We inspect small shells and tiles under cameras, and on our indexing belt every workpiece waits for the slowest station.
We need an oval linear-motor transport system on which each workpiece moves by itself.

1. Volume: 200 systems a year.
2. A closed, level loop of 2 m a lap with five movers, each controlled independently and free to circulate endlessly. Each of the two straight sides offers at least 450 mm for stations.
3. Each mover gives 30 N continuously and 100 N at peak, and reaches 4 m/s.
4. Each mover carries 0.8 kg, workpiece holder included, at full speed all round the loop. The load's centre of mass lies up to 25 mm above the holder's mounting face.
5. A mover stops within 0.3 mm of its commanded position.
6. No cable or hose runs to a mover. Static charge must drain from the movers.
7. Holders: three for domed shells, tilted 12 degrees, each shell having two upright 3.3 mm locating holes 40 mm apart; two for flat tiles of 47 x 72 x 4 mm with 4 mm corner radii.
8. Space: 1,100 x 450 mm with the movers anywhere on the loop. Empty holders stay below 150 mm above the table.
9. Mass: at most 30 kg, for a lift by two people.
10. Mounting: our table has two holes for M12 bolts, 165 mm apart, reached from below.
11. A person may lean on the outer edge at either end of the oval with 300 N.
12. Supply: our cabinet gives 48 V DC fused at 16 A, 24 V DC at 4 A, and EtherCAT. It holds the stop contactors and absorbs braking energy. The system runs inside our guard.
13. The fixed track, with its electronics, is sealed to IP65.
14. A mover can be exchanged without dismantling the track.

**Design reasoning**

Distances "in" or "out" are from the motor modules' outer edge. Heights are from their middle plane.

**What the loop must withstand**

1. **Two loads govern.** A mover weighs about 0.6 kg, so 1.4 kg runs loaded. In a curve of 131.5 mm path radius, 4 m/s is 30.4 rad/s. With the mass at about 160 mm radius, the pull is 1.4 x 0.16 x 30.4² = 207 N. The other load is the 300 N hand on the rim.

**Dividing two metres**

2. **Four straight modules of 250 mm and two curves of 500 mm.** This gives two 500 mm sides. Every 250 mm holds 15 coils at 16.67 mm, so the coil rhythm runs on over every joint. A 150 mm radius would also fit the width and pull less. With the same easing it takes 150π + 72 = 543 mm, so at least 33 coils or 550 mm. The straights would shrink to 450 mm, the brief's limit, and half of one would hold 13.5 coils.

3. **Eased curves.** A plain semicircle of 133 mm would apply 4² / 0.133 = 120 m/s² at once. Four arcs of 18 mm at each end raise the curvature in steps, and the radius only drops to 131.5 mm.

**A motor that does not pull its mover down**

4. **Magnets move, coils stand still.** Moving coils would need about 144 W a mover through sliding contacts. Here nothing on a mover needs power; even its position flag is passive.

5. **Magnets above and below upright teeth.** One row of five 18 x 9 mm magnets, at an assumed 0.6 T, pulls with up to 0.6² / (2µ0) x 810 mm² = 116 N. A single-sided motor puts that on the rollers. Two facing rows cancel it at mid-gap, and flux passes straight through the teeth, so the stator needs no yoke. Steel backing plates close the circuit.

6. **Five poles over three coils, with 1.05 mm of air on each side.** Each coil has 300 turns of 0.335 mm wire in a 2.7 x 17.2 mm window. Seven layers of 0.372 mm over enamel build to 2.60 mm. An estimated 2.2 A gives 30 N and 7.9 A gives 100 N. Copper loss is 1.5 x 2.2² x 3.3 = 24 W, and 309 W at peak.

7. **Nylon skids beside the magnets.** They clear the motor by 0.5 mm and land before the magnets when a mover is loaded.

**Keeping a short mover tight in a curve**

8. **A grooved rail outside the modules, with six rollers.** Four 24 mm polyurethane tyres lean on the outer flanks, 46 mm apart in pairs. Two in the middle lean on the inner flanks. Eccentric axles set the inner ones to about 160 N, which puts 80 N on each outer one.

9. **The curved groove is wider.** In the curve the outer tyres stand on a chord that reaches 23² / (2 x 185) = 1.4 mm further out. The tyres are squeezed only 0.1 mm, so a groove of constant width would jam. The outer track's radius is 1.5 mm larger than the inner track's.

10. **Preload against pull.** With equal tyres, 207 N takes 207 / (6 x 0.707) = 49 N off each inner roller. The payload's 118 N acts 62 mm above the middle plane. The two inner rollers bear half of that moment, so the upper one loses another 118 x 62 / (4 x 15.6) = 117 N. That uses up its 160 N, and it may just lift. The lower one is the busiest roller and sees 160 - 49 + 117 = 228 N. Its 606 bearing, rated 2.2 kN, then lasts (2,200 / 228)³ = 900 million turns, or 68,000 km.

11. **A removable lock in one rail.** It opens 75 mm of the outer rib, and the rollers span 70 mm. Rail joints are tapered tongues in forks, so a tyre crosses them gradually. Dowels keep the tracks level.

**Carrying a hand's weight**

12. **The curve hangs on three M5 screws.** The hand acts 244 mm from the bed's end face. With the module's own weight that makes about 78 N·m. Over 17.5 mm of height, three screws leaning 20 degrees take 1.6 kN each, or 112 MPa. They lean so that a straight driver reaches them from under the bed.

13. **The rail hangs on a bar between two tooth plates.** The moment is 300 x 39 = 11.7 N·m. If one M4 took it all, it would pull 11.7 / 0.00955 = 1.2 kN. Ribs on the plates key the bar to the housing.

**Sensing, sealing and wiring**

14. **Inductive sensing through the cover.** The flag passes 0.9 mm above a 2 mm plastic cover, with printed windings directly underneath. No sensor opening has to be sealed.

15. **Seals.** Cover cords of 1.5 mm are squeezed into 1 mm grooves. Gaskets of 0.8 mm fill the 0.5 mm joints. End caps are bedded in sealant, and the windings are potted.

16. **Wiring.** Two cables enter one straight module through M16 and M12 glands. Five link cards pass power and bus round, and the sixth joint has a gasket but no card. Eight 3 A contacts a pole bear 24 A. A carbon brush on each mover runs on the rail's bare lower edge to drain charge.

**Making 200 a year**

- Straight housings: extruded 6063, then milled; four a system share one section.
- Curved housings, curved bars, rails, lock, bed and mover bodies: milled 6061. Rails and lock are hard anodised against wear.
- Straight bars: extruded 6061, then milled.
- Supports: turned 6061.
- Covers, tooth plates and 24,000 bobbins a year: moulded PBT-GF30. Covers keep a 2 mm wall, except at their thicker outer lip, their grooves and their screw seats. Tooth-plate screw holes are 3.1 mm for M2.5, to absorb shrinkage scatter.
- Laminations, 381,600 a year, and the longer end teeth: stamped electrical steel.
- End caps: laser-cut 5052, then milled.
- Backing plates: laser-cut steel, ground, because their thickness sets the air gap.
- Tyres: polyurethane moulded round the bearing, then turned.
- Axles and spacers: turned stainless steel.
- Skids: moulded nylon. Holders: milled acetal.
- Boards and flags: FR4. Gaskets and thermal pads: cut sheet.
- Bought: magnets, bearings, brushes, connectors, glands, screws, dowels, and, still to be specified, the guard's door lock with its timer relay.

**Putting it together**

1. Fit pad, power board and end caps to each housing. Insert the wound bobbins and solder their leads.
2. Fit the lower plate and cover, the teeth, the bar and the end teeth. Pot the pack, then close the top.
3. Join the straight modules in pairs with gaskets and link cards, and screw them to the bed. Push the curves on from the ends. Add the supports.
4. Fit the straight rails and one curved rail. Run three movers on, then fit the last curved rail.
5. Load two movers through the lock, close it, grease the tracks, and set the eccentrics. Fit brushes and holders.

**Check against the brief**

1. 200 a year: the processes suit it.
2. Loop and sides: met; 2,000 mm and 500 mm. Independent control: to be tested; each coil has its own bridge, and the 85 mm holders keep neighbouring magnet rows about 35 mm apart.
3. Force and speed: to be tested. I estimate 100 N from rest but less at 4 m/s, where the coils' own voltage takes about 36 of the 48 V. A mover pushing 30 N at one spot for good puts up to 2.2² x 3.3 = 16 W into one coil. How hot that coil gets has to be worked out before release.
4. Payload: open. At steady full speed the calculation leaves the upper inner roller without load. At 100 N of thrust the payload's 57 N takes 57 x 62 / (4 x 23 x 0.707) = 54 N off an outer roller's 80 N, and the thrust's sideways offset takes more, so one tyre may lift. The preload must rise or the rollers stand further apart, and tyres and bearings be recalculated, before this is tested.
5. 0.3 mm: to be tested.
6. No cables: met. Static drain: to be tested, once the rails' screw seats are free of anodising and the holders are a conductive acetal; the model has neither.
7. Holders: met. Saddles slope 12 degrees with 3 mm dowels 40 mm apart; tray pockets are 48 x 73 mm.
8. Space: met. Length is about 995 mm with movers at both ends. Width is 407 mm on the straights and a few millimetres more where corners swing out. Holder tops stand at 126 mm and the saddles' dowels at 132 mm.
9. Mass: met; 26.7 kg estimated.
10. Table: met; M12 threads 165 mm apart.
11. Hand load: to be tested. The module screws' 112 MPa leaves out their tightening, and the plates and potting that carry the bar are not calculated. Both sums must be done first.
12. Supply: to be tested. In continuous running 5 x (120 + 24) = 720 W is 15 A, which leaves only 1 A for losses in the bridges and cables; these have still to be summed. Five movers at peak from rest would draw 5 x 309 / 48 = 32 A, so the control must stagger them. The boards' 24 V supply is put at 2.5 A of the 4 A; the door lock's share comes on top.
13. IP65: to be tested. The bus cable's RJ45 plug isn't sealed, and in the model it lies under the bed. The cable must be lengthened, so that it is plugged in inside the cabinet.
14. Mover exchange: met, through the lock, with two screws; the new mover's eccentrics are set afterwards.

I accept two more weak spots. A straight module comes out only after the curves. The tyres wear, so the eccentrics need resetting; how often, a wear test must show.

I do not accept a third: there is no brake, so movers coast when the 48 V is cut, and they can strike or crush a hand that reaches in after a stop. So a lock for the guard's door is to come with each system. It isn't in the model yet, and the buyer has still to be asked whether his door and cabinet can take it and its relay. A spring keeps it locked, even without power. A safety timer relay releases it with 24 V, but only when the stop contactors have been open for longer than the longest coast. I measure that coast before release, from 4 m/s, empty and loaded, and set the relay by it. Worn tyres lose their squeeze and roll more freely, so I also measure with the eccentrics slackened until the preload is gone, and the longest time counts. The movers must not run until the lock is on the door and the relay is in the cabinet's stop circuit.

design.py (build123d, millimetres) builds the pieces and their assembly, and ends with product, the parts list, where each made piece names the folder of its shop programs. Its other words: bodies: what moves as one, the first standing still; joins: how the copies of a body hold; joints: a tree, each at 0 in the pose drawn; flexible: thin and springy; couples: gears, screws, belts and cables; cables: drawn only; order: each copy with the way it comes from, and how far; show: about six seconds of the product at work; stands: false if it is held, hung or bolted down; mounted: what a wall, door or bench holds; prop: only held or worked on; carries: the load of its use; yearly: how many are made in a year; spec: the ratings, loads, sizes and flows of such a product; drives: what moves each axis; tools: tool points with their payload. Part 1 of 2:

FILE: design.py
"""Oval linear-motor transport system: six motor modules round a bed, a guide rail on their rim, five movers.

s runs along the motor's path, anticlockwise from above. u runs outward from the modules' outer edge.
z of modules, rails and movers is measured from the motor's middle plane.
"""
import math
from collections import defaultdict
from typing import NamedTuple

from build123d import *


# Loop
MODULE_L, CURVE_L = 250, 500
STRAIGHT_L = 2 * MODULE_L
OVER_MODULES = 306.7
PATH_U = -20  # middle of the teeth
PATH_HALF = OVER_MODULES / 2 + PATH_U
EASE_ARC, PATH_EASE = 18, (1 / 8, 3 / 8, 5 / 8, 7 / 8)  # each clothoid is four tangent arcs, with these shares of the full curvature
SUPPORT_H, SUPPORT_D, SPIGOT_D, SPIGOT_H = 50, 68, 25, 3

# Module section
MODULE_U = -96
COIL_Z, SENSOR_Z, FOOT_Z = 22.1 / 2, 15.3, 39.1 / 2
MID_Z = SUPPORT_H + FOOT_Z
PLATE_T, COVER_T = 1.5, 2
COVER_R = COVER_T / 2  # in the covers' inside corners
CORE_Z, HUB_Z, ROOF_Z = COIL_Z - PLATE_T, FOOT_Z - COVER_T, SENSOR_Z - COVER_T
LIP_U, TERRACE_U, RISER_U = -35, -41, -78
RISER_BACK_U = RISER_U - 0.8  # an even wall
BAR_U = -7
WALL_KEY_U, BAR_KEY_U = -34.5, -2  # ribs under the tooth plates key the bar to the housing, and bear the rail's load
RIB_W, RIB_H, KEYWAY_W, KEYWAY_H = 1.4, 0.8, 1.5, 1
GATE_L, GATE_ROOM = 7, 0.7  # the curved tooth plate is gated on its inner rib; under the gate's vestige the keyway is deeper
WALL_U, ROOM_U, BELLY_U, FOOT_U, CORE_U = -33, -42, -44, -83.5, -104
FLOOR_Z, BELLY_Z = -2.5, -12
NECK_L, ROOM_R = 16, 6.5  # the curve's room widens behind the end caps' screws
SEAM = 0.25  # half of the joint between two modules
GASKET_T, CAP_T = 0.8, 3
SEAL_OFF, SEAL_W, SEAL_H, SEAL_GROOVE_W, SEAL_GROOVE_H = 1.3, 1.5, 1.5, 1.6, 1  # sponge cord round the boards' room, inside all screws
CAP_SCREWS, CAP_HOLE_D, CAP_SINK_D = [(-90, -9), (-90, 9)], 3.4, 6.9
TIE_U, CAP_REBATE_U = (-40.3, -0.2), -40.5  # the end tooth reaches from housing to bar
WALL_TIE_SCREWS, BAR_TIE_SCREWS = [(-37.5, -5), (-37.5, 5)], [(-3.5, -5.5), (-3.5, 5.5)]
TONGUE_L, TONGUE_W, TONGUE_R = 10, 105, 4.5
BED_W, BED_L = OVER_MODULES + 2 * MODULE_U, STRAIGHT_L - 2 * TONGUE_L

# Module screws
RIM_SCREW_U, SLOPE_SCREW_U, FOOT_SCREW_U = -4.5, -38, -90
SLOPE_SEAT_Z, HEAD_SEAT_D, COVER_HOLE_D = 12.7, 5.4, 2.9
PLATE_HOLE_D = 3.1  # ISO 273 coarse, for the scatter of the tooth plates' shrinkage
RIM_SINK = 0.9  # the magnets pass over these heads at the lock
RIM_TAP = 5.2
HUB_SCREWS = [(0, 32), (0, 83), (-47, -3), (47, -3)]
BED_SCREW_S, DOWEL_S, TONGUE_SCREW_X, TONGUE_DOWEL_X = (40, 125, 210), (82.5, 167.5), (-30, 0, 30), (-45, 45)
DOWEL_D, DOWEL_IN, DOWEL_DEPTH = 5, 8, 8.5  # a curve is on its dowels before its link cards enter
DOWEL_SLOT_L, DOWEL_SLOT_W = 7, 5.04  # a module's first dowel locates it; the second lies in a slot and only levels it
SCREW_LEAN, SCREW_GRIP, SCREW_SEAT = 20, 11.5, (12, 22)  # the module screws lean, so a straight driver reaches them from under the bed

# Motor: five poles over three coils
COIL_PITCH = MODULE_L / 15
COIL_TURNS, COIL_LAYERS, WIRE_D, COIL_OHMS = 300, 7, 0.335, 3.3  # the winding stays inside the bobbin's flanges
RATED_AMPS, PEAK_AMPS = 2.2, 7.9  # crest of a coil's current at the rated and at the peak force
TOOTH_L, TOOTH_W, END_TOOTH_W = 16, 4, 2
SHOULDER_L, LAMINATION, TOOTH_R = 17.4, 0.5, 0.2  # a tooth stands on its shoulders between the plates
BAR_END = SEAM + END_TOOTH_W
SLOT_PLAY, BOBBIN_WALL, BOBBIN_H, COIL_W = 0.2, 0.8, 18.8, 11.2
BOBBIN_R = BOBBIN_WALL / 2  # at the flanges' roots
LEAD_W, LEAD_T, LEAD_Y, LEAD_U, LEAD_HOLE_D = 1.2, 0.8, 2, -46, 2
POLES, POLE_PITCH, MAGNET_L, MAGNET_W, MAGNET_T, AIR_GAP = 5, 10, 18, 9, 4, 1.05
SKID_L, SKID_W, SKID_GAP = 17, 3, 0.5  # at the open lock the skids land on the motor before magnets or flag can
SKID_H = MAGNET_T + AIR_GAP - SKID_GAP
BACKING_L, BACKING_U, BACKING_T = POLES * POLE_PITCH + 2 * SKID_W, (-31, -7), 4
BACKING_Z = COIL_Z + AIR_GAP + MAGNET_T
BACKING_SCREWS = [(-19, 0), (-26.5, -20), (-26.5, 20)]

# Boards and infeed
BOARD_T, PAD_T, BOARD_GAP = 1.6, 0.6, 0.5
BOARD_HOLE_D, WASHER_D, WASHER_T = 2.7, 6, 0.5  # the board is clamped on washers, which set the pad's squeeze
BOARD_Z = FLOOR_Z + WASHER_T
BOARD_TOP = BOARD_Z + BOARD_T
BOARD_END = SEAM + CAP_T + BOARD_GAP
SENSOR_U, SENSOR_T = (-78.5, -45), 1
LINK_U, LINK_W, LINK_L, LINK_LIFT, LINK_WINDOW = -65, 30, 21, 2.2, (32, 10)
SOCKET = (34, 12, 6)
PIN_BLOCK, PIN_BLOCK_U, PIN_BLOCK_S, PIN_PITCH = (2.5, 25.4), -76, 125, 2.54
GLAND_Z, POWER_S, BUS_S = 3, 60, 103
FEED_CORE_D, FEED_CORE_STEP, FEED_CORE_LIFT = 3, 1.6, 1.3  # the cores of the 4 x 2.5 mm2 power cable where they leave the gland
HEADER_U, POWER_HEADER, BUS_HEADER = -74, (9, 22, 8.5), (6, 10, 5.5)

# Bed
BED_WALL, BED_TOP, BED_RIB, BED_POCKET_R = 12.5, 5, 56, 8.5
BED_BOLT_Y, BED_BOLT_SINK = 82.5, 13
POWER_WAY_D, BUS_WAY_D = 28, 19  # the infeed's plugs are threaded through the bed's wall
EARTH_AT, LUG_T, LUG_L, LUG_BARREL = (-40, 102), 0.8, 17, 4.5

# Rail
RAIL_W, RAIL_Z, WEB_Z = 39, 22.2 / 2, 3.6
WEB_U = (9, 29)
RAIL_MID = sum(WEB_U) / 2
FLANK = RAIL_Z - WEB_Z
INNER_EASE, OUTER_EASE = (0.12, 0.4, 0.49, 0.92), (0.17, 0.88)  # each track eases in its own way: the tyres' squeeze stays within 0.01 all round
RIM_CHAMFER = 1  # the lower one is left bare, for the brushes
TIP_S, LAP, TIP_W, TIP_R, TIP_GAP, HORN_CUT = -30, 26.5, 19, 3.5, 0.2, 2
POST, WINDOW_W, WINDOW_R, LONG_WINDOW, SHORT_WINDOW = 9, 14, 3.5, 30, 19
LOCK_L = 75
RAIL_SINK = 5.5
RAIL_COILS, LOCK_COILS, CURVE_RAIL_COILS = (2, 6, 12, 15), (23, 26), (0, 4, 9, 14.5, 20, 25)  # screws stand opposite these coils
PIN_COILS, CURVE_PIN_COILS = (4, 10), (2, 12, 17, 27)  # dowels in the bars set the rails' height
PIN_D, PIN_IN, PIN_SLOT_W, PIN_SLOT_DEPTH = 3, 4, 3.03, 2.3
JOINT_PIN_U, LOCK_PIN_S = (RAIL_MID - 5, RAIL_MID + 5), (404, 454)  # dowels keep the tracks level over the joints and the lock
DIAMOND_D, DIAMOND = 2.98, (2, 4)  # the second of each pair is a diamond pin: over its lands, and its diagonals

# Mover
MOVER_L, MOVER_Z, BACK_U, BACK_CHAMFER, END_CHAMFER = 70, 37, 50, 14, 3
CROWN_U, BROW, NOSE = 10, (-32, 27.5), (-47, 22)
CHEEK, NOSE_ROOT, NOSE_W = (-32, 27), (-39, 19), 35
THROAT_U, THROAT_Z, CEILING_Z, INSIDE_R, BOSS_W, BOSS_Z = 41, 13.5, 30, 4.2, 16, 15.5
CEILING, SEAT_U = [(0, CEILING_Z), (-16, 27)], -19
SEAT_Z = BACKING_Z + BACKING_T
TOOL_U, TOOL_SCREW_Y, TOOL_DOWEL_Y = 21, 12.5, 20
MAGNET_SCREW_Z = BACKING_Z + 6.5
BRUSH_Y, BRUSH_LEAN, BRUSH_D, TUFT_L, FERRULE_L = -22, 12, 3, 3.5, 6
TUFT_PRESS = 1.7  # the free tuft is so much longer than it sits on a straight, and so follows the rim as it falls away in the curves
FLAG_GAP, FLAG_U, FLAG_W, FLAG_TIP_W, FLAG_TAPER = 0.9, (-76.5, -31.5), 33, 17, 14
FLAG_Z = SENSOR_Z + FLAG_GAP
WAVE = 20  # of the sensor windings
TARGET_U, TARGET = -55, (17, WAVE / 2)  # two copper patches under the flag, a wave apart: at a joint one is always over a board
FLAG_SCREWS = [(-35.5, -10), (-35.5, 10)]

# Roller. Each jaw's inner roller is set by its eccentric to about 160 N, against 80 N on each outer one; the tracks run greased.
TYRE_GRADE = "polyether TPU, 60 Shore D, modulus 200 MPa"
TYRE_D, TYRE_W, TYRE_LIP_D, TYRE_R, PRELOAD = 24, 8, 15, 1, 0.1
BEARING_BORE, BEARING_MID, BEARING_D, BEARING_W = 6, 9, 17, 6  # bearing 606
WHEELBASE, TREAD_Z = 46, 7.8
SPACER_BORE, SPACER_D, SPACER_T = 6.1, 8.4, 2.5
AXLE_HEAD_D, AXLE_HEAD_T, AXLE_IN, AXLE_PLAY, AXLE_CHAMFER = 8.1, 1.5, 11, 0.01, 0.4
AXLE_SCREW_L, AXLE_SINK_D = 12, 9.2
ECCENTRIC, STUD_D, STUD_OUT, NUT_SEAT_D, AXLE_KEY, KEY_DEPTH = 0.4, 5, 6, 12.5, 2, 2.5
ROLLER_SEAT = BEARING_W / 2 + SPACER_T

# Carriers
CARRIER_U, CARRIER_L, CARRIER_T, CARRIER_GRIP = (-24, 36), 85, 5, 3
CARRIER_MID, CARRIER_W = sum(CARRIER_U) / 2, CARRIER_U[1] - CARRIER_U[0]
WEDGE_W, WEDGE_Y, WEDGE_TOE, WEDGE_ANGLE = 52, (-24, 40), 1, 12
TRAY_H, TRAY_RIM, TRAY_DEPTH, TRAY_SLOT = 19, 6, 9, (38, 5)

POSES = [(286.5, 167), (-289.3, 201.5), (-266, 0), (-21, 0), (76, 0)]
LOADS = ["Brown sample card", "Bronze sample", "Green sample", "Pale sample card", "Blue sample"]

PITCH = {2.5: 0.45, 3: 0.5, 4: 0.7, 5: 0.8, 12: 1.75}
UP, DOWN = (0, 0, 1), (0, 0, -1)
SIDES = (1, -1)
FLIP = {1: Location(), -1: Rot(180, 0, 0)}
LEANING = Rot(0, -90 - SCREW_LEAN, 0)  # turns z from a module's foot toward its screw's head


class Course:
    """The motor's path through a module: legs of (length, curvature) from a start that heads along +y."""

    def __init__(self, start, legs):
        self.start, self.legs = start, legs
        self.length = sum(length for length, _ in legs)

    def pose(self, s, u=PATH_U):
        (x, y), a, left = self.start, 0, s
        for length, bend in [*(self.legs if s > 0 else []), (math.inf, 0)]:
            run = min(length, left)
            chord = 2 * math.sin(bend * run / 2) / bend if bend else run
            x, y = x - chord * math.sin(a + bend * run / 2), y + chord * math.cos(a + bend * run / 2)
            a, left = a + bend * run, left - run
        return x + (u - PATH_U) * math.cos(a), y + (u - PATH_U) * math.sin(a), math.degrees(a)

    def at(self, s, u=0, z=0):
        """A frame with x outward and y along the path."""
        x, y, a = self.pose(s, u)
        return Location((x, y, z), (0, 0, a))

    def spans(self, s0, s1):
        marks = [sum(length for length, _ in self.legs[:k]) for k in range(1, len(self.legs))]
        marks = [s0, *(m for m in marks if s0 < m < s1), s1]
        return list(zip(marks, marks[1:]))

    def edges(self, u, s0, s1):
        found = []
        for a, b in self.spans(s0, s1):
            p, m, q = (self.pose(s, u) for s in (a, (a + b) / 2, b))
            found.append(Edge.make_three_point_arc(p[:2], m[:2], q[:2]) if q[2] - p[2] > 1e-6 else Edge.make_line(p[:2], q[:2]))
        return found

    def band(self, u0, u1, s0=SEAM, s1=None):
        """The strip between two offsets; it ends as far from the end as it begins from the start."""
        s1 = self.length - s0 if s1 is None else s1
        ends = [Edge.make_line(self.pose(s, u0)[:2], self.pose(s, u1)[:2]) for s in (s0, s1)]
        return upward(Face(Wire([*self.edges(u0, s0, s1), *self.edges(u1, s0, s1), *ends])))

    def inside(self, u, s0=SEAM):
        """All that a curve encloses within one offset."""
        s1 = self.length - s0
        return upward(Face(Wire([*self.edges(u, s0, s1), Edge.make_line(self.pose(s0, u)[:2], self.pose(s1, u)[:2])])))

    def row(self, count, pitch):
        return [self.length / 2 + (k - (count - 1) / 2) * pitch for k in range(count)]

    @property
    def coils(self):
        return self.row(round(self.length / COIL_PITCH), COIL_PITCH)

    @property
    def teeth(self):
        return self.row(2 * len(self.coils) - 1, COIL_PITCH / 2)


def half_turn(shares, centre=None):
    """A straight lead, easing arcs, an arc and the same backwards. Gives the course, its radius and its centre's y."""
    radius = PATH_HALF
    for _ in range(12):
        easing = [(EASE_ARC, share / radius) for share in shares]
        bend = Course((PATH_HALF, 0), [*easing, (math.pi * radius - 2 * EASE_ARC * sum(shares), 1 / radius), *easing[::-1]])
        x, depth, _ = bend.pose(bend.length / 2)
        radius += x
    lead = (CURVE_L - bend.length) / 2 if centre is None else centre - (depth - radius)
    return Course(bend.start, [(lead, 0), *bend.legs, (lead, 0)]), radius, lead + depth - radius


STRAIGHT = Course((PATH_U, -MODULE_L / 2), [(MODULE_L, 0)])
RAIL_RUN = Course((PATH_U, -STRAIGHT_L / 2), [(STRAIGHT_L, 0)])
CURVE, CURVE_R, CURVE_CENTRE = half_turn(PATH_EASE)
INNER_TRACK, OUTER_TRACK = (half_turn(shares, CURVE_CENTRE)[0] for shares in (INNER_EASE, OUTER_EASE))


# Sketch and feature helpers

def upward(face):
    return face if face.normal_at().Z > 0 else -face


def plan(points, z=0):
    """A sketch seen from above."""
    return upward(Face(Wire.make_polygon([(x, y, z) for x, y in points])))


def section(points, y=0):
    """A sketch across the path, from (u, z) points."""
    return Face(Wire.make_polygon([(u, y, z) for u, z in points]))


def mirrored(points):
    return [(a, -b) for a, b in reversed(points)]


def rounded(face, radius, corners=None):
    """The sketch with all its corners rounded, or those nearest the given points."""
    return face.fillet_2d(radius, [face.vertices().sort_by_distance(c)[0] for c in corners] if corners else face.vertices())


def oblong(width, length, radius=0):
    face = Face.make_rect(width, length)
    return rounded(face, radius) if radius else face


def round_tooth(width, length=SHOULDER_L):
    """The tooth from above, grown to a width."""
    return oblong(length + width - TOOTH_W, width, 0.1 + (width - TOOTH_W) / 2)


def slab(sketches, z0, z1, mode=Mode.ADD):
    """Extrudes sketches of the plan between two heights."""
    extrude([Pos(0, 0, z0) * s for s in (sketches if isinstance(sketches, list) else [sketches])], z1 - z0, dir=UP, mode=mode)


def run_along(course, sketch, s0, s1, mode=Mode.ADD):
    """Carries a section along a course: extruded on the straight legs, revolved on the arcs."""
    legs = []
    for a, b in course.spans(s0, s1):
        start, turn = course.at(a), course.pose(b)[2] - course.pose(a)[2]
        if turn < 1e-6:
            legs.append(start * Solid.extrude(sketch, (0, b - a, 0)))
        else:
            legs.append(start * Solid.revolve(sketch, turn, Axis((PATH_U - (b - a) / math.radians(turn), 0, 0), UP)))
    add(legs, mode=mode)


def spin(points, mode=Mode.ADD):
    """Revolves (radius, z) points about z."""
    revolve(section(points), Axis.Z, mode=mode)


def hexagon(across):
    r = across / math.sqrt(3)
    return plan([(r * math.cos(k * math.pi / 3), r * math.sin(k * math.pi / 3)) for k in range(6)])


def way(place, direction):
    """A direction of a frame, as seen from outside it."""
    return tuple(round(v, 6) + 0.0 for v in (place * Pos(*direction)).position - place.position)


def point(place, *local):
    return tuple((place * Pos(*local)).position)


class Bore(NamedTuple):
    """A hole: "drill", "flat" (a counterbore), "sink", "ream" or "tap". depth is what is usable; the drill goes on by spare."""
    at: tuple
    along: tuple
    d: float
    depth: float
    kind: str = "drill"
    fine: float = 0

    @property
    def pitch(self):
        return self.fine or PITCH[self.d]

    @property
    def core(self):
        return round(self.d - self.pitch, 2) if self.kind == "tap" else self.d - 0.2 * (self.kind == "ream")

    @property
    def spare(self):
        return round(1.7 * self.pitch, 1) if self.kind == "tap" else 0.6 * (self.kind == "ream")

    @property
    def tip(self):
        return {"flat": 0, "sink": 0.5}.get(self.kind, 0.3) * self.core

    def placed(self, place):
        return self._replace(at=point(place, *self.at), along=way(place, self.along))


def drill(bores):
    tools = []
    for b in bores:
        end = b.depth + b.spare
        full = b.depth if b.kind == "tap" else end
        outline = [(0, 0), (b.d / 2, 0), (b.d / 2, full), (b.core / 2, full), (b.core / 2, end), (0, end + b.tip)]
        tools.append(Plane(b.at, z_dir=b.along).location * Solid.revolve(section(list(dict.fromkeys(outline))), 360, Axis.Z))
    add(tools, mode=Mode.SUBTRACT)


def both_sides(bores):
    """Holes from above, and the same from below."""
    return [*bores, *(b._replace(at=(*b.at[:2], -b.at[2]), along=(*b.along[:2], -b.along[2])) for b in bores)]


# Bed

def bed_pockets():
    inner, outer, end = BED_BOLT_Y - BED_RIB / 2, BED_BOLT_Y + BED_RIB / 2, BED_L / 2 - BED_WALL
    return [Pos(0, (a + b) / 2) * oblong(BED_W - 2 * BED_WALL, b - a, BED_POCKET_R) for a, b in ((-end, -outer), (-inner, inner), (outer, end))]


def bed_marks(side_s, end_x):
    """A row of frames on each of the bed's four sides, x outward."""
    side = [Pos(BED_W / 2, start + s) for start in (-MODULE_L, 0) for s in side_s]
    end = [Pos(x, BED_L / 2) * Rot(0, 0, 90) for x in end_x]
    return [[Rot(0, 0, a) * mark for mark in row] for a in (0, 180) for row in (side, end)]


def bed_seats():
    """The top of each slanted notch that a module screw's head bears in; z points out of the pocket."""
    width = SCREW_SEAT[0]
    return [[mark * LEANING * Pos(width / 2, 0, SCREW_GRIP + width / 2) * Rot(0, -90, 0) for mark in row] for row in bed_marks(BED_SCREW_S, TONGUE_SCREW_X)]


def bed_bores():
    bores = [Bore((*EARTH_AT, -FOOT_Z), UP, 5, 9, "tap")]
    for y in (-BED_BOLT_Y, BED_BOLT_Y):
        bores += [Bore((0, y, FOOT_Z), DOWN, 13.5, 2 * FOOT_Z), Bore((0, y, FOOT_Z), DOWN, 20, BED_BOLT_SINK, "flat"),
                  Bore((0, y, -FOOT_Z), UP, SPIGOT_D, SPIGOT_H + 0.5, "flat")]
    for screws, dowels in zip(bed_marks(BED_SCREW_S, TONGUE_SCREW_X), bed_marks(DOWEL_S, TONGUE_DOWEL_X)):
        bores += [Bore((0, 0, -1), UP, 5.5, SCREW_GRIP + 2).placed(mark * LEANING) for mark in screws]
        bores += [Bore((0, 0, 0), (-1, 0, 0), DOWEL_D, DOWEL_DEPTH, "ream").placed(mark) for mark in dowels]
    for s, d in ((POWER_S, POWER_WAY_D), (BUS_S, BUS_WAY_D)):  # both open fully under the pocket's ceiling
        bores.append(Bore((-BED_W / 2, MODULE_L - s, min(GLAND_Z, FOOT_Z - BED_TOP - d / 2 - 0.05)), (1, 0, 0), d, BED_WALL + 1))
    return bores


def make_bed():
    with BuildPart() as bed:
        Box(BED_W, BED_L, 2 * FOOT_Z)
        slab(bed_pockets(), -FOOT_Z, FOOT_Z - BED_TOP, Mode.SUBTRACT)  # room for the module screws and the infeed
        with BuildSketch(*(Plane(seat) for row in bed_seats() for seat in row)):
            SlotOverall(*SCREW_SEAT[::-1], rotation=90)
        extrude(amount=2 * FOOT_Z, mode=Mode.SUBTRACT)
        drill(bed_bores())
    return bed.part


SUPPORT_OUTLINE = [(SUPPORT_D / 2 - 1, 0), (SUPPORT_D / 2, 1), (SUPPORT_D / 2, SUPPORT_H - 1), (SUPPORT_D / 2 - 1, SUPPORT_H),
                   (SPIGOT_D / 2 - 0.1, SUPPORT_H), (SPIGOT_D / 2 - 0.1, SUPPORT_H + SPIGOT_H - 0.5), (SPIGOT_D / 2 - 0.6, SUPPORT_H + SPIGOT_H)]
SUPPORT_BORES = [Bore((0, 0, SUPPORT_H + SPIGOT_H), DOWN, 12, 25, "tap"), Bore((0, 0, 0), UP, 12, 24, "tap")]  # the lower M12 takes the table's bolt


def make_support():
    with BuildPart() as support:
        spin([(0, 0), *SUPPORT_OUTLINE, (0, SUPPORT_H + SPIGOT_H)])
        drill(SUPPORT_BORES)
    return support.part


# Motor modules

def rim_screws(course):
    return [course.pose(s, RIM_SCREW_U)[:2] for s in (course.row(15, 34) if course is CURVE else course.row(8, MODULE_L / 8))]


def slope_screws(course):
    return [course.pose(s, SLOPE_SCREW_U)[:2] for s in (course.row(13, 39.5) if course is CURVE else course.row(8, MODULE_L / 8))]


def foot_screws(course):
    return HUB_SCREWS if course is CURVE else [course.pose(s, FOOT_SCREW_U)[:2] for s in course.row(4, 70)]


def board_screws(course):
    spots = [(s, -78) for s in (22, 88, MODULE_L - 88, MODULE_L - 22)]
    if course is CURVE:
        spots = [(22, -78), *((s, -97) for s in course.row(3, 140)), (CURVE_L - 22, -78)]
    return [course.pose(s, u)[:2] for s, u in spots]


def end_taps(course, end, spots, d, depth):
    """Threads in both end faces, from (u, z) spots."""
    return [Bore((u, 0, z), (0, k, 0), d, depth, "tap").placed(course.at(s)) for s, k in ((end, 1), (course.length - end, -1)) for u, z in spots]


def cut_keyways(course, u, start=0, depth=KEYWAY_H):
    """Above and below; one that stops short of the ends is rounded there."""
    lane = course.band(u - KEYWAY_W / 2, u + KEYWAY_W / 2, start)
    if start:
        lane = rounded(lane, 0.7)
    slab(lane, CORE_Z - depth, CORE_Z, Mode.SUBTRACT)
    slab(lane, -CORE_Z, depth - CORE_Z, Mode.SUBTRACT)


def foot_marks(course, side_s, end_x):
    """Frames on the face that a module turns to the bed, x outward."""
    return [Pos(x, -TONGUE_L) * Rot(0, 0, 90) for x in end_x] if course is CURVE else [course.at(s, MODULE_U) for s in side_s]


def dowel_marks(course):
    return foot_marks(course, DOWEL_S, TONGUE_DOWEL_X)


def dowel_slot(course):
    """The second dowel's slot, sketched on a module's foot; it points at the first."""
    with BuildSketch(Plane.YZ, mode=Mode.PRIVATE) as slot:
        SlotOverall(DOWEL_SLOT_L, DOWEL_SLOT_W)
    return dowel_marks(course)[1] * slot.sketch.face()


def housing_bores(course, infeed=False):
    bores = both_sides([*(Bore((*p, CORE_Z), DOWN, 2.5, 6, "tap") for p in slope_screws(course)),
                        *(Bore((*p, HUB_Z), DOWN, 2.5, 7, "tap") for p in foot_screws(course))])
    bores += [Bore((*p, FLOOR_Z), DOWN, 2.5, 5, "tap") for p in board_screws(course)]
    bores += [Bore((WALL_U + 0.1, k * LEAD_Y, 0), (-1, 0, 0), LEAD_HOLE_D, WALL_U - ROOM_U + 1).placed(course.at(s)) for s in course.coils for k in SIDES]
    bores += end_taps(course, SEAM + CAP_T, CAP_SCREWS, 3, 6) + end_taps(course, SEAM + CAP_T, WALL_TIE_SCREWS, 2.5, 5.5)
    bores += [Bore((0, 0, 1), DOWN, 5, 10.8, "tap").placed(mark * LEANING) for mark in foot_marks(course, BED_SCREW_S, TONGUE_SCREW_X)]
    bores.append(Bore((0, 0, 0), (1, 0, 0), DOWEL_D, DOWEL_DEPTH, "ream").placed(dowel_marks(course)[0]))
    if infeed:  # M16 x 1.5 and M12 x 1.5 gland threads to EN 60423
        bores += [Bore((MODULE_U, 0, GLAND_Z), (1, 0, 0), d, 10.5, "tap", 1.5).placed(course.at(s)) for s, d in ((POWER_S, 16), (BUS_S, 12))]
    return bores


HOUSING_SECTION = [(MODULE_U, -HUB_Z), (FOOT_U, -HUB_Z), (FOOT_U, BELLY_Z), (BELLY_U, BELLY_Z), (BELLY_U, -CORE_Z), (WALL_U, -CORE_Z),
                   (WALL_U, CORE_Z), (ROOM_U, CORE_Z), (ROOM_U, FLOOR_Z), (FOOT_U, FLOOR_Z), (FOOT_U, HUB_Z), (MODULE_U, HUB_Z)]


def make_straight_housing(infeed=False):
    with BuildPart() as housing:
        extrude(section(HOUSING_SECTION), MODULE_L / 2 - SEAM - CAP_T, both=True)
        cut_keyways(STRAIGHT, WALL_KEY_U)
        extrude(dowel_slot(STRAIGHT), DOWEL_DEPTH, mode=Mode.SUBTRACT)
        drill(housing_bores(STRAIGHT, infeed))
    return housing.part


def make_infeed_housing():
    return make_straight_housing(infeed=True)


def curve_room(gap, end):
    """The curve's room for its board, less a gap all round."""
    neck, foot, core = NECK_L + gap, FOOT_U + gap, CORE_U + gap
    wide = (CURVE.band(core, ROOM_U - gap, 0) & Pos(0, neck + CURVE_L / 2) * oblong(CURVE_L, CURVE_L)).face()
    room = upward((wide + CURVE.band(foot, ROOM_U - gap, end)).face())
    room = rounded(room, ROOM_R - gap, [(k * (OVER_MODULES / 2 + core), neck) for k in SIDES])
    return rounded(room, max(2 + gap, 0.5), [(k * (OVER_MODULES / 2 + foot), neck) for k in SIDES])


def curve_plan(u):
    """The curved housing within one offset, with its tongue."""
    end = SEAM + CAP_T
    outline = upward((CURVE.inside(u, end) + Pos(0, (end - TONGUE_L) / 2) * oblong(TONGUE_W, end + TONGUE_L)).face())
    return rounded(outline, TONGUE_R, [(k * TONGUE_W / 2, end) for k in SIDES])


GATE_POCKET_S, GATE_POCKET_H = (CURVE_L - GATE_L) / 2 - KEYWAY_W, RIB_H + GATE_ROOM


def make_curved_housing():
    with BuildPart() as housing:
        slab(curve_plan(WALL_U), -CORE_Z, CORE_Z)
        slab(curve_plan(BELLY_U), BELLY_Z, -CORE_Z)
        slab(curve_plan(FOOT_U), -HUB_Z, HUB_Z)
        slab(curve_room(0, 0), FLOOR_Z, HUB_Z, Mode.SUBTRACT)
        cut_keyways(CURVE, WALL_KEY_U)
        cut_keyways(CURVE, WALL_KEY_U, GATE_POCKET_S, GATE_POCKET_H)
        extrude(dowel_slot(CURVE), DOWEL_DEPTH, mode=Mode.SUBTRACT)
        drill(housing_bores(CURVE))
    return housing.part


def coil_s(index):
    return (index + 0.5) * COIL_PITCH


def pin_marks(course):
    return [course.at(coil_s(k)) for k in (CURVE_PIN_COILS if course is CURVE else PIN_COILS)]


def bar_bores(course):
    coils = CURVE_RAIL_COILS if course is CURVE else sorted({k % len(course.coils) for k in RAIL_COILS + LOCK_COILS})
    return [*both_sides([Bore((*p, CORE_Z), DOWN, 2.5, RIM_TAP, "tap") for p in rim_screws(course)]), *end_taps(course, BAR_END, BAR_TIE_SCREWS, 2.5, 5.5),
            *(Bore((0, 0, 0), (-1, 0, 0), PIN_D, PIN_IN, "ream").placed(mark) for mark in pin_marks(course)),
            *(Bore((0, 0, 0), (-1, 0, 0), 4, 2 - BAR_U, "tap").placed(course.at(coil_s(k))) for k in coils)]


def outer_bar(course):
    with BuildPart() as bar:
        slab(course.band(BAR_U, 0, BAR_END), -CORE_Z, CORE_Z)
        cut_keyways(course, BAR_KEY_U)
        drill(bar_bores(course))
    return bar.part


def make_straight_bar():
    return outer_bar(STRAIGHT)


def make_curved_bar():
    return outer_bar(CURVE)


def tooth_plate(course):
    with BuildPart() as plate:
        with BuildSketch():
            add(course.band(ROOM_U, 0))
            with Locations(*(course.at(s, PATH_U) for s in (SEAM, *course.teeth, course.length - SEAM))):
                add(round_tooth(TOOTH_W + SLOT_PLAY, TOOTH_L), mode=Mode.SUBTRACT)
            with Locations(*rim_screws(course), *slope_screws(course)):
                Circle(PLATE_HOLE_D / 2, mode=Mode.SUBTRACT)
        extrude(amount=PLATE_T)
        slab([course.band(u - RIB_W / 2, u + RIB_W / 2, BOARD_END) for u in (WALL_KEY_U, BAR_KEY_U)], -RIB_H, 0)
        drill([Bore((*p, PLATE_T), DOWN, HEAD_SEAT_D, RIM_SINK, "flat") for p in rim_screws(course)])
    return plate.part


def make_straight_tooth_plate():
    return tooth_plate(STRAIGHT)


def make_curved_tooth_plate():
    return tooth_plate(CURVE)


def tooth_corners(end=False):
    """A lamination about the middle of its tooth."""
    inner, outer = (u - PATH_U for u in TIE_U) if end else (-SHOULDER_L / 2, SHOULDER_L / 2)
    upper = [(outer, CORE_Z), (TOOTH_L / 2, CORE_Z), (TOOTH_L / 2, COIL_Z), (-TOOTH_L / 2, COIL_Z), (-TOOTH_L / 2, CORE_Z), (inner, CORE_Z)]
    return upper + mirrored(upper)


def make_tooth():
    """One lamination. Eight are bonded into a tooth; three and an end tooth make the half tooth at a joint."""
    with BuildPart() as tooth:
        extrude(rounded(plan(tooth_corners()), TOOTH_R), LAMINATION)
    return tooth.part


TIE_HOLES = [(u - PATH_U, z) for u, z in WALL_TIE_SCREWS + BAR_TIE_SCREWS]


def make_end_tooth():
    """The long lamination at a module's end. It shuts the potting in, and ties and earths the bar to the housing."""
    with BuildPart() as tooth:
        extrude(rounded(plan(tooth_corners(end=True)), TOOTH_R), LAMINATION)
        with Locations(*TIE_HOLES):
            Hole(BOARD_HOLE_D / 2)
    return tooth.part


BARREL_W = TOOTH_W + SLOT_PLAY + 2 * BOBBIN_WALL


def inner_rims(part, z):
    """The inner edges of the flat faces that lie so far above and below the middle."""
    return [edge for face in part.faces().filter_by(Plane.XY) if math.isclose(abs(face.center().Z), z) for edge in face.inner_wires()[0].edges()]


def make_bobbin():
    with BuildPart() as bobbin:
        extrude(round_tooth(BARREL_W), BOBBIN_H / 2, both=True)
        for z in (-BOBBIN_H / 2, BOBBIN_H / 2 - BOBBIN_WALL):
            slab(round_tooth(COIL_W), z, z + BOBBIN_WALL)
        extrude(round_tooth(TOOTH_W + SLOT_PLAY), BOBBIN_H, both=True, mode=Mode.SUBTRACT)
        fillet(inner_rims(bobbin, BOBBIN_H / 2 - BOBBIN_WALL), BOBBIN_R)
        fillet(inner_rims(bobbin, BOBBIN_H / 2), BOBBIN_R + BOBBIN_WALL)  # keeps the wall even, and leads the tooth in
    return bobbin.part


def make_coil():
    with BuildPart() as coil:
        extrude(round_tooth(COIL_W), BOBBIN_H / 2 - BOBBIN_WALL, both=True)
        with BuildSketch(Plane.YZ.offset(LEAD_U - PATH_U)):  # the winding's two ends, doubled and tinned flat
            with Locations((-LEAD_Y, 0), (LEAD_Y, 0)):
                Rectangle(LEAD_W, LEAD_T)
        extrude(amount=PATH_U - LEAD_U - SHOULDER_L / 2)
        with BuildSketch(Plane.YZ.offset(ROOM_U - PATH_U)):  # their silicone sleeves stop the wall's holes against the resin
            with Locations((-LEAD_Y, 0), (LEAD_Y, 0)):
                Circle(LEAD_HOLE_D / 2)
        extrude(amount=PATH_U - ROOM_U - SHOULDER_L / 2)
        extrude(round_tooth(BARREL_W), BOBBIN_H, both=True, mode=Mode.SUBTRACT)
        fillet(inner_rims(coil, BOBBIN_H / 2 - BOBBIN_WALL), BOBBIN_R)
    return coil.part


def potting(course):
    """Epoxy round the windings and teeth; the bar's threads are plugged while it is poured."""
    # it also soaks into the windings and round their leads
    with BuildPart() as resin:
        slab(course.band(WALL_U, BAR_U, BAR_END), -CORE_Z, CORE_Z)
        slab([course.at(s, PATH_U) * round_tooth((TOOTH_W if k % 2 else COIL_W) + 0.1) for k, s in enumerate(course.teeth)], -CORE_Z, CORE_Z, Mode.SUBTRACT)
        slab([course.at(s, WALL_U) * oblong(8, 2 * LEAD_Y + LEAD_HOLE_D + 0.1) for s in course.coils], -LEAD_HOLE_D / 2, LEAD_HOLE_D / 2, Mode.SUBTRACT)
    return resin.part


def make_straight_potting():
    return potting(STRAIGHT)


def make_curved_potting():
    return potting(CURVE)


RISE = FOOT_Z - SENSOR_Z
COVER_FACE = [(LIP_U, COIL_Z), (LIP_U, COIL_Z + 0.8), (TERRACE_U, SENSOR_Z), (RISER_U, SENSOR_Z), (RISER_U - RISE, FOOT_Z), (MODULE_U, FOOT_Z)]
COVER_BACK = [(ROOM_U, COIL_Z), (ROOM_U - ROOF_Z + COIL_Z, ROOF_Z), (RISER_BACK_U, ROOF_Z), (RISER_BACK_U - RISE, HUB_Z), (MODULE_U, HUB_Z)]
BACK_ROUNDS = list(zip(COVER_BACK[1:], (COVER_R, COVER_R + COVER_T, COVER_R)))


def cover_section(points):
    """The section between the cover's rounded back and other points, from the foot outward."""
    sketch = section(COVER_BACK + points)
    for (u, z), radius in BACK_ROUNDS:
        sketch = rounded(sketch, radius, [(u, 0, z)])
    return sketch


def cover_tongue():
    return Pos(0, (SEAM - TONGUE_L + SEAM) / 2) * oblong(BED_W - 2 * SEAM, TONGUE_L)


def seal_lanes(course, width):
    """The outer lane, on the tooth plate, and the inner one, on the housing's foot, each with its height."""
    def room(by):
        return curve_room(-by, SEAM) if course is CURVE else course.band(FOOT_U - by, ROOM_U + by)

    lanes = (room(SEAL_OFF + width / 2) - room(SEAL_OFF - width / 2)).faces()
    return list(zip(sorted(map(upward, lanes), key=lambda lane: -lane.bounding_box().max.X), (COIL_Z, HUB_Z)))


def seal(course, index):
    lane, z = seal_lanes(course, SEAL_W)[index]
    with BuildPart() as cord:
        slab(lane, z + SEAL_GROOVE_H - SEAL_H, z + SEAL_GROOVE_H)
    return cord.part


def make_straight_seal():
    return seal(STRAIGHT, 0)


def make_outer_curved_seal():
    return seal(CURVE, 0)


def make_inner_curved_seal():
    return seal(CURVE, 1)


def cover_bores(course):
    return [*(Bore((*p, FOOT_Z), DOWN, COVER_HOLE_D, FOOT_Z - COIL_Z, "flat") for p in slope_screws(course)),
            *(Bore((*p, FOOT_Z), DOWN, HEAD_SEAT_D, FOOT_Z - SLOPE_SEAT_Z, "flat") for p in slope_screws(course)),
            *(Bore((*p, FOOT_Z), DOWN, COVER_HOLE_D, COVER_T, "flat") for p in foot_screws(course))]


def cover(course):
    with BuildPart() as shell:
        run_along(course, rounded(cover_section(COVER_FACE[::-1]), COVER_R, [(RISER_U, 0, SENSOR_Z)]), SEAM, course.length - SEAM)
        if course is CURVE:
            slab([CURVE.inside(MODULE_U), cover_tongue()], HUB_Z, FOOT_Z)
        for lane, z in seal_lanes(course, SEAL_GROOVE_W):
            slab(lane, z, z + SEAL_GROOVE_H, Mode.SUBTRACT)
        drill(cover_bores(course))
    return shell.part


def make_straight_cover():
    return cover(STRAIGHT)


def make_curved_cover():
    return cover(CURVE)


def make_end_cap():
    upper = [(WALL_U, CORE_Z), (ROOM_U - 0.1, CORE_Z), *((max(u - 0.1, MODULE_U), z - 0.05) for u, z in COVER_BACK)]
    outline = plan(upper + mirrored(upper))
    for corner, radius in BACK_ROUNDS:
        outline = rounded(outline, radius, [corner, *mirrored([corner])])
    with BuildPart() as cap:
        extrude(outline, CAP_T)
        slab(Pos(LINK_U, 0) * oblong(*LINK_WINDOW, 1.5), 0, CAP_T, Mode.SUBTRACT)
        slab(Pos(WALL_U, 0) * oblong(2 * (WALL_U - CAP_REBATE_U), 2 * COIL_Z), SEAM + CAP_T - BAR_END, CAP_T, Mode.SUBTRACT)  # for the end tooth
        with Locations(*WALL_TIE_SCREWS):
            Hole(COVER_HOLE_D / 2)
        with Locations(*((*p, CAP_T) for p in CAP_SCREWS)):
            CounterSinkHole(CAP_HOLE_D / 2, CAP_SINK_D / 2, counter_sink_angle=90)
    return cap.part


def make_joint_gasket():
    upper = [(min(max(u, MODULE_U + 0.2), -0.2), z - 0.2) for u, z in [(0, COIL_Z), *COVER_FACE[:1], *COVER_FACE[2:]]]
    with BuildPart() as gasket:
        extrude(plan(upper + mirrored(upper)), GASKET_T)
        slab(Pos(LINK_U, 0) * oblong(*LINK_WINDOW, 1.5), 0, GASKET_T, Mode.SUBTRACT)
    return gasket.part


def board_plan(course):
    return curve_room(BOARD_GAP, BOARD_END) if course is CURVE else course.band(FOOT_U + BOARD_GAP, ROOM_U - BOARD_GAP, BOARD_END)


def board_layer(course, thickness, hole):
    with BuildPart() as layer:
        extrude(board_plan(course), thickness)
        with Locations(*board_screws(course)):
            Hole(hole / 2)
    return layer.part


def make_straight_power_board():
    return board_layer(STRAIGHT, BOARD_T, BOARD_HOLE_D)


def make_curved_power_board():
    return board_layer(CURVE, BOARD_T, BOARD_HOLE_D)


def make_straight_thermal_pad():
    return board_layer(STRAIGHT, PAD_T, WASHER_D + 0.4)


def make_curved_thermal_pad():
    return board_layer(CURVE, PAD_T, WASHER_D + 0.4)


def sensor_board(course):
    with BuildPart() as board:
        extrude(course.band(*SENSOR_U, BOARD_END), SENSOR_T)
    return board.part


def make_straight_sensor_board():
    return sensor_board(STRAIGHT)


def make_curved_sensor_board():
    return sensor_board(CURVE)


def make_link_card():
    with BuildPart() as card:
        extrude(oblong(LINK_W, LINK_L, 0.5), BOARD_T)
    return card.part


def make_link_socket():
    """Its mouth is at y = 0 and faces -y."""
    with BuildPart() as socket:
        Box(*SOCKET, align=(Align.CENTER, Align.MIN, Align.MIN))
        slab(oblong(LINK_W + 0.2, LINK_L - 2 * BOARD_END + 0.4), LINK_LIFT, LINK_LIFT + BOARD_T, Mode.SUBTRACT)
        chamfer(socket.faces().sort_by(Axis.Y)[0].inner_wires()[0].edges(), 0.6)
    return socket.part


def make_sensor_connector():
    """Its pins are drawn pressed in by half of their 2 mm stroke."""
    height = ROOF_Z - SENSOR_T - BOARD_TOP
    with BuildPart() as block:
        slab(oblong(*PIN_BLOCK), 0, height - 3)
        with GridLocations(0, PIN_PITCH, 1, 10):
            Box(0.9, 0.9, height, align=(Align.CENTER, Align.CENTER, Align.MIN))
    return block.part


def header(size):
    """A keyed board socket with its plug in it; the wires come from -x."""
    with BuildPart() as pair:
        slab(oblong(*size[:2], 0.5), 0, size[2])
        slab(oblong(size[0] - 2, 3), size[2], size[2] + 1)
    return pair.part


def make_power_header():
    return header(POWER_HEADER)


def make_bus_header():
    return header(BUS_HEADER)


def gland(thread, across, dome, height, cable):
    with BuildPart() as body:
        spin([(0, -8), (thread / 2, -8), (thread / 2, 0), (0.4 * across, 0), (0.4 * across, 5.5), (dome / 2, 5.5), (dome / 2, height - 6), (0.4 * across, height), (0, height)])
        slab(hexagon(across), 0, 3.5)
        Hole(cable / 2)
    return body.part


def make_power_gland():
    return gland(16, 19, 21.2, 25, 9)


def make_bus_gland():
    return gland(12, 15, 16.7, 22, 6)


def make_power_plug():
    with BuildPart() as plug:
        spin([(0, 0), (8, 0), (11, 8), (11, 40), (13, 40), (13, 58), (10, 58), (10, 50), (0, 50)])
    return plug.part


def make_bus_plug():
    with BuildPart() as plug:
        slab(oblong(14, 14, 3), 0, 30)
        slab(oblong(11.7, 8), 30, 45)
    return plug.part


def make_earth_lug():
    with BuildPart() as lug:
        Cylinder(5, LUG_T, align=(Align.CENTER, Align.CENTER, Align.MIN))
        slab(Pos(0, -LUG_L / 2) * oblong(LUG_BARREL, LUG_L), 0, LUG_T)
        slab(Pos(0, 3.5 - LUG_L) * oblong(LUG_BARREL, 7), 0, LUG_BARREL)
        Hole(5.3 / 2)
    return lug.part


# Rails

def tongue(gap=0):
    """The outline of a rail's tongue, tip at y = 0, drawn on past both edges of the rail."""
    lines = [((edge - tip) / LAP, tip) for edge, tip in ((0, RAIL_MID - TIP_W / 2), (RAIL_W, RAIL_MID + TIP_W / 2))]
    near, far = ([(tip + slope * y, y) for slope, tip in lines] for y in (-gap, LAP + 10))
    return rounded(plan(near + far[::-1]), TIP_R, near)


def rail_plan(course):
    """A rail from above: the tongue at its start, the fork at its end."""
    root = course.length + TIP_S
    beside = Pos(RAIL_W / 2, LAP / 2) * oblong(2 * RAIL_W, LAP + 8) - tongue()
    strip = course.band(0, RAIL_W, TIP_S - 1, root + LAP - HORN_CUT)
    return upward((strip - course.at(TIP_S) * beside - fork_place(course) * tongue(TIP_GAP)).face())


def fork_place(course):
    return course.at(course.length) * Pos(0, TIP_S)


def rail_windows(course):
    length = SHORT_WINDOW if course is CURVE else LONG_WINDOW
    return [end * Pos(RAIL_MID, k * (POST + length / 2)) * oblong(WINDOW_W, length, WINDOW_R) for end, k in ((course.at(TIP_S), 1), (fork_place(course), -1))]


def rail_screw_bores(course, coils, sunk=True):
    shank, head = Bore((RAIL_W, 0, 0), (-1, 0, 0), 4.5, RAIL_W + 0.5), Bore((RAIL_W, 0, 0), (-1, 0, 0), 8, RAIL_SINK, "flat")
    return [b.placed(course.at(coil_s(k))) for k in coils for b in ((shank, head) if sunk else (shank,))]


def draw_bores(course):
    """The screw that draws a joint tight passes the straight rail's post and is threaded in the curve's; a dowel lies on each side of it."""
    d, kind = (3, "tap") if course is CURVE else (3.4, "drill")
    holes = [(RAIL_MID, d, POST + 1.5, kind), *((u, PIN_D, PIN_IN + 0.3, "ream") for u in JOINT_PIN_U)]
    return [Bore((u, 0, 0), (0, k, 0), *size).placed(end) for end, k in ((course.at(TIP_S), 1), (fork_place(course), -1)) for u, *size in holes]


def lock_pin_bores(outward):
    return [Bore((LOCK_U, 0, 0), (outward, 0, 0), PIN_D, PIN_IN + 0.3, "ream").placed(RAIL_RUN.at(s)) for s in LOCK_PIN_S]


def rail_bores(course, lock=False):
    if course is CURVE:
        return draw_bores(course) + rail_screw_bores(course, CURVE_RAIL_COILS)
    last = rail_screw_bores(course, LOCK_COILS, sunk=False) + lock_pin_bores(-1) if lock else rail_screw_bores(course, LOCK_COILS[:1])
    return draw_bores(course) + rail_screw_bores(course, RAIL_COILS) + last


LOCK_U, LOCK_S = RAIL_MID + TIP_W / 2, STRAIGHT_L + TIP_S - LOCK_L / 2
INNER_GROOVE = [(WEB_U[0] - FLANK, RAIL_Z), (WEB_U[0], WEB_Z), (RAIL_MID + 3, WEB_Z), (RAIL_MID + 3, RAIL_Z)]

OUTER_GROOVE = [(RAIL_MID - 3, RAIL_Z), (RAIL_MID - 3, WEB_Z), (WEB_U[1], WEB_Z), (WEB_U[1] + FLANK, RAIL_Z)]
RIM_CORNER = [(RAIL_W - RIM_CHAMFER - 1, RAIL_Z + 1), (RAIL_W + 1, RAIL_Z - RIM_CHAMFER - 1), (RAIL_W + 1, RAIL_Z + 1)]


def lock_plan():
    slope = (RAIL_W - LOCK_U) / LAP
    half = [(LOCK_U, LOCK_L / 2 - 0.1), (RAIL_W - slope * HORN_CUT, LOCK_L / 2 - 0.1 + LAP - HORN_CUT), (RAIL_W, LOCK_L / 2 - 0.1 + LAP - HORN_CUT)]
    return plan(half + mirrored(half))


def lock_gap():
    """What the lock takes out of its rail's outer rib."""
    points = [(LOCK_U, -LOCK_L / 2), (2 * RAIL_W - LOCK_U, -LOCK_L / 2 - 2 * LAP), (2 * RAIL_W - LOCK_U, LOCK_L), (LOCK_U, LOCK_L)]
    return RAIL_RUN.at(LOCK_S) * rounded(plan(points), TIP_R, points[:1])


def rail(course, inner, outer, lock=False):
    with BuildPart() as guide:
        slab(rail_plan(course), -RAIL_Z, RAIL_Z)
        for line, groove in ((inner, INNER_GROOVE), (outer, OUTER_GROOVE), (course, RIM_CORNER)):
            for points in (groove, mirrored(groove)):
                run_along(line, section(points), TIP_S - 2, line.length + 2, Mode.SUBTRACT)
        slab(course.band(-1, PIN_SLOT_DEPTH, TIP_S, course.length), -PIN_SLOT_W / 2, PIN_SLOT_W / 2, Mode.SUBTRACT)
        slab(rail_windows(course) + ([lock_gap()] if lock else []), -RAIL_Z, RAIL_Z, Mode.SUBTRACT)
        drill(rail_bores(course, lock))
    return guide.part


def make_straight_rail():
    return rail(RAIL_RUN, RAIL_RUN, RAIL_RUN)


def make_lock_rail():
    return rail(RAIL_RUN, RAIL_RUN, RAIL_RUN, lock=True)


def make_curved_rail():
    return rail(CURVE, INNER_TRACK, OUTER_TRACK)


def lock_outline():
    return rounded(lock_plan(), TIP_R, [(LOCK_U, k * LOCK_L / 2) for k in SIDES])


def lock_bores():
    bores = rail_screw_bores(RAIL_RUN, LOCK_COILS) + lock_pin_bores(1)
    return [b._replace(depth=min(b.depth, RAIL_W - LOCK_U + 0.2)).placed(RAIL_RUN.at(LOCK_S).inverse()) for b in bores]


def make_rail_lock():
    with BuildPart() as lock:
        slab(lock_outline(), -RAIL_Z, RAIL_Z)
        extrude([section(points) for cut in (OUTER_GROOVE, RIM_CORNER) for points in (cut, mirrored(cut))], LOCK_L, both=True, mode=Mode.SUBTRACT)
        drill(lock_bores())
    return lock.part


# Mover

def roller_place(y, lean):
    """A roller of the upper jaw; lean 1 bears on the groove's outer flank, -1 on its inner one. z points into the body."""
    rise = (TYRE_D / 2 - PRELOAD) * math.sqrt(0.5)
    tread = WEB_U[lean > 0] + lean * (TREAD_Z - WEB_Z)
    return Pos(tread - lean * rise, y, TREAD_Z + rise) * Rot(0, 45 * lean, 0)


INNER_AXLES = [FLIP[k] * roller_place(0, -1) for k in SIDES]
OUTER_AXLES = [FLIP[k] * roller_place(y, 1) for y in (-WHEELBASE / 2, WHEELBASE / 2) for k in SIDES]
BRUSH = Pos(RAIL_W - RIM_CHAMFER / 2, BRUSH_Y, RIM_CHAMFER / 2 - RAIL_Z) * Rot(0, 90 - BRUSH_LEAN, 0)
BRUSH_SEAT = BRUSH * Pos(0, 0, TUFT_L + FERRULE_L / 2)


def on_seat(lean, z):
    """The point at a height on a roller's 45 degree seat."""
    u0, _, z0 = point(roller_place(0, lean), 0, 0, ROLLER_SEAT)
    return u0 - lean * (z - z0), z


def mover_outside():
    """The body's outline from its end."""
    back = [(BACK_U, MOVER_Z - BACK_CHAMFER), (BACK_U - BACK_CHAMFER, MOVER_Z), (CROWN_U, MOVER_Z)]
    chin = mirrored([BROW])[0]
    with BuildSketch(Plane.XZ) as outline:
        with BuildLine():
            Polyline(*mirrored(back), *back)
            TangentArc(back[-1], BROW, tangent=(-1, 0))
            Polyline(BROW, NOSE, (NOSE[0], 0), (BROW[0], 0), chin)
            TangentArc(mirrored(back)[0], chin, tangent=(-1, 0))
        make_face()
    return outline.sketch.face()


def mover_mouth(boss):
    """The room between the jaws; in the middle a boss in each jaw carries the inner roller."""
    roof = [(THROAT_U, THROAT_Z), on_seat(1, THROAT_Z)]
    if boss:
        ridge_z = THROAT_Z + on_seat(1, THROAT_Z)[0] - RAIL_MID
        toe = on_seat(-1, BOSS_Z)
        roof += [(RAIL_MID, ridge_z), toe, (toe[0] - SEAT_Z + BOSS_Z, SEAT_Z)]
        hollows = [roof[0], roof[2], roof[4]]
    else:
        roof += [on_seat(1, CEILING_Z), *CEILING, (SEAT_U, SEAT_Z)]
        hollows = [roof[0], roof[2], *CEILING]
    far, under = NOSE[0] - 10, FLAG_Z + BOARD_T
    lips = [(BACKING_U[0] - 0.2, SEAT_Z), (BACKING_U[0] - 0.2, under), (far, under), (far, -SEAT_Z)]
    return rounded(section(roof + lips + mirrored(roof)), INSIDE_R, [(u, 0, k * z) for u, z in hollows for k in SIDES])


def mover_plan():
    """The body from above: the jaws narrow toward the flag."""
    half = MOVER_L / 2
    nose = [CHEEK, NOSE_ROOT, (NOSE[0] - 1, NOSE_W / 2)]
    with BuildSketch() as outline:
        with BuildLine():
            Polyline((CROWN_U, -half), (BACK_U + 1, -half), (BACK_U + 1, half), (CROWN_U, half))
            TangentArc((CROWN_U, half), CHEEK, tangent=(-1, 0))
            Polyline(*nose, *mirrored(nose))
            TangentArc((CROWN_U, -half), mirrored(nose)[-1], tangent=(-1, 0))
        make_face()
    return rounded(outline.sketch.face(), 7, [NOSE_ROOT, *mirrored([NOSE_ROOT])])


def back_faces():
    """Frames in the middle of the back and of its two bevels, z outward."""
    bevel = Pos(BACK_U - BACK_CHAMFER / 2, 0, MOVER_Z - BACK_CHAMFER / 2) * Rot(0, 45, 0)
    return [Pos(BACK_U, 0, 0) * Rot(0, 90, 0), bevel, FLIP[-1] * bevel]


AXLE_OUT = -Plane(back_faces()[1]).to_local_coords(OUTER_AXLES[0].position).Z  # from an outer roller's middle to the bevel
NUT_SEAT = ROLLER_SEAT + AXLE_IN


def axle_bores():
    """Each axle is located by a hole that is reamed from outside."""
    bores = [Bore((0, 0, NUT_SEAT + 16), DOWN, NUT_SEAT_D, 16, "flat").placed(axle) for axle in INNER_AXLES]
    bores += [Bore((0, 0, NUT_SEAT), DOWN, STUD_D, AXLE_IN + 1, "ream").placed(axle) for axle in INNER_AXLES]
    outer = [Bore((0, 0, AXLE_OUT), DOWN, BEARING_BORE, AXLE_OUT - ROLLER_SEAT + 1, "ream"), Bore((0, 0, AXLE_OUT), DOWN, AXLE_SINK_D, 0, "sink")]
    return bores + [b.placed(axle) for axle in OUTER_AXLES for b in outer]


def mover_bores():
    jaw = [Bore((TOOL_U, k * TOOL_SCREW_Y, MOVER_Z), DOWN, 5, 11, "tap") for k in SIDES]
    jaw += [Bore((TOOL_U, k * TOOL_DOWEL_Y, MOVER_Z), DOWN, 3, 4.5, "ream") for k in SIDES]
    for p in BACKING_SCREWS:
        jaw += [Bore((*p, MOVER_Z), DOWN, 6, MOVER_Z - MAGNET_SCREW_Z, "flat"), Bore((*p, MAGNET_SCREW_Z), DOWN, 3.4, MAGNET_SCREW_Z - SEAT_Z + 0.5)]
    wall = BACK_U - THROAT_U
    back = [Bore((BACK_U, k * TOOL_SCREW_Y, 0), (-1, 0, 0), 5, wall + 2, "tap") for k in SIDES]
    back += [Bore((BACK_U, k * TOOL_DOWEL_Y, 0), (-1, 0, 0), 3, 6, "ream") for k in SIDES]
    back += [Bore((0, 0, wall + TUFT_L), DOWN, BRUSH_D + 0.1, wall + 2).placed(BRUSH),
             Bore((0, -MOVER_L / 2 - BRUSH_Y, 0), (0, 1, 0), 3, MOVER_L / 2 + BRUSH_Y + BRUSH_D / 2, "tap").placed(BRUSH_SEAT)]
    return both_sides(jaw) + back + axle_bores() + [Bore((*p, FLAG_Z + BOARD_T), UP, 2.5, 5.1, "tap") for p in FLAG_SCREWS]


def make_mover_body():
    half = MOVER_L / 2
    with BuildPart() as body:
        extrude(mover_outside(), half, both=True)
        slab(mover_plan(), -MOVER_Z - 1, MOVER_Z + 1, Mode.INTERSECT)
        extrude(mover_mouth(boss=True), BOSS_W / 2, both=True, mode=Mode.SUBTRACT)
        for k in SIDES:
            extrude(Pos(0, k * BOSS_W / 2) * mover_mouth(boss=False), half, dir=(0, k, 0), mode=Mode.SUBTRACT)
            corner = Face(Wire.make_polygon([(0, k * (half - END_CHAMFER - 1), 1), (0, k * (half + 1), 1), (0, k * (half + 1), -END_CHAMFER - 1)]))
            for face in back_faces():
                extrude(face * corner, MOVER_Z, both=True, mode=Mode.SUBTRACT)
        drill(mover_bores())
    return body.part


def make_tyre():
    with BuildPart() as tyre:
        Cylinder(TYRE_D / 2, TYRE_W)
        fillet(tyre.edges().filter_by(GeomType.CIRCLE), TYRE_R)
        Cylinder(BEARING_D / 2, BEARING_W, mode=Mode.SUBTRACT)
        Hole(TYRE_LIP_D / 2)
    return tyre.part


def ring(bore, outside, width):
    with BuildPart() as part:
        spin([(bore / 2, 0), (outside / 2, 0), (outside / 2, width), (bore / 2, width)])
    return part.part


def make_bearing_outer_ring():
    return ring(BEARING_MID, BEARING_D, BEARING_W)


def make_bearing_inner_ring():
    return ring(BEARING_BORE, BEARING_MID, BEARING_W)


def make_roller_spacer():
    return ring(SPACER_BORE, SPACER_D, SPACER_T)


# An axle's head lies between the jaws; z = 0 is under the head.
AXLE_HEAD = [(0, -AXLE_HEAD_T), (AXLE_HEAD_D / 2, -AXLE_HEAD_T), (AXLE_HEAD_D / 2, 0)]
AXLE_L = BEARING_W + SPACER_T + AXLE_IN
AXLE_TAP = Bore((0, 0, AXLE_L), DOWN, 4, 7.5, "tap")
JOURNAL_L, STUD_PLAIN, STUD_L = BEARING_W + SPACER_T - 0.5, AXLE_L - 2, AXLE_L + STUD_OUT


def axle_shank(d, length):
    r = (d - AXLE_PLAY) / 2
    return [(r, 0), (r, length - AXLE_CHAMFER), (r - AXLE_CHAMFER, length), (0, length)]


def make_roller_axle():
    """An outer roller's axle, which a flush screw draws tight from outside."""
    with BuildPart() as axle:
        spin(AXLE_HEAD + axle_shank(BEARING_BORE, AXLE_L))
        drill([AXLE_TAP])
    return axle.part
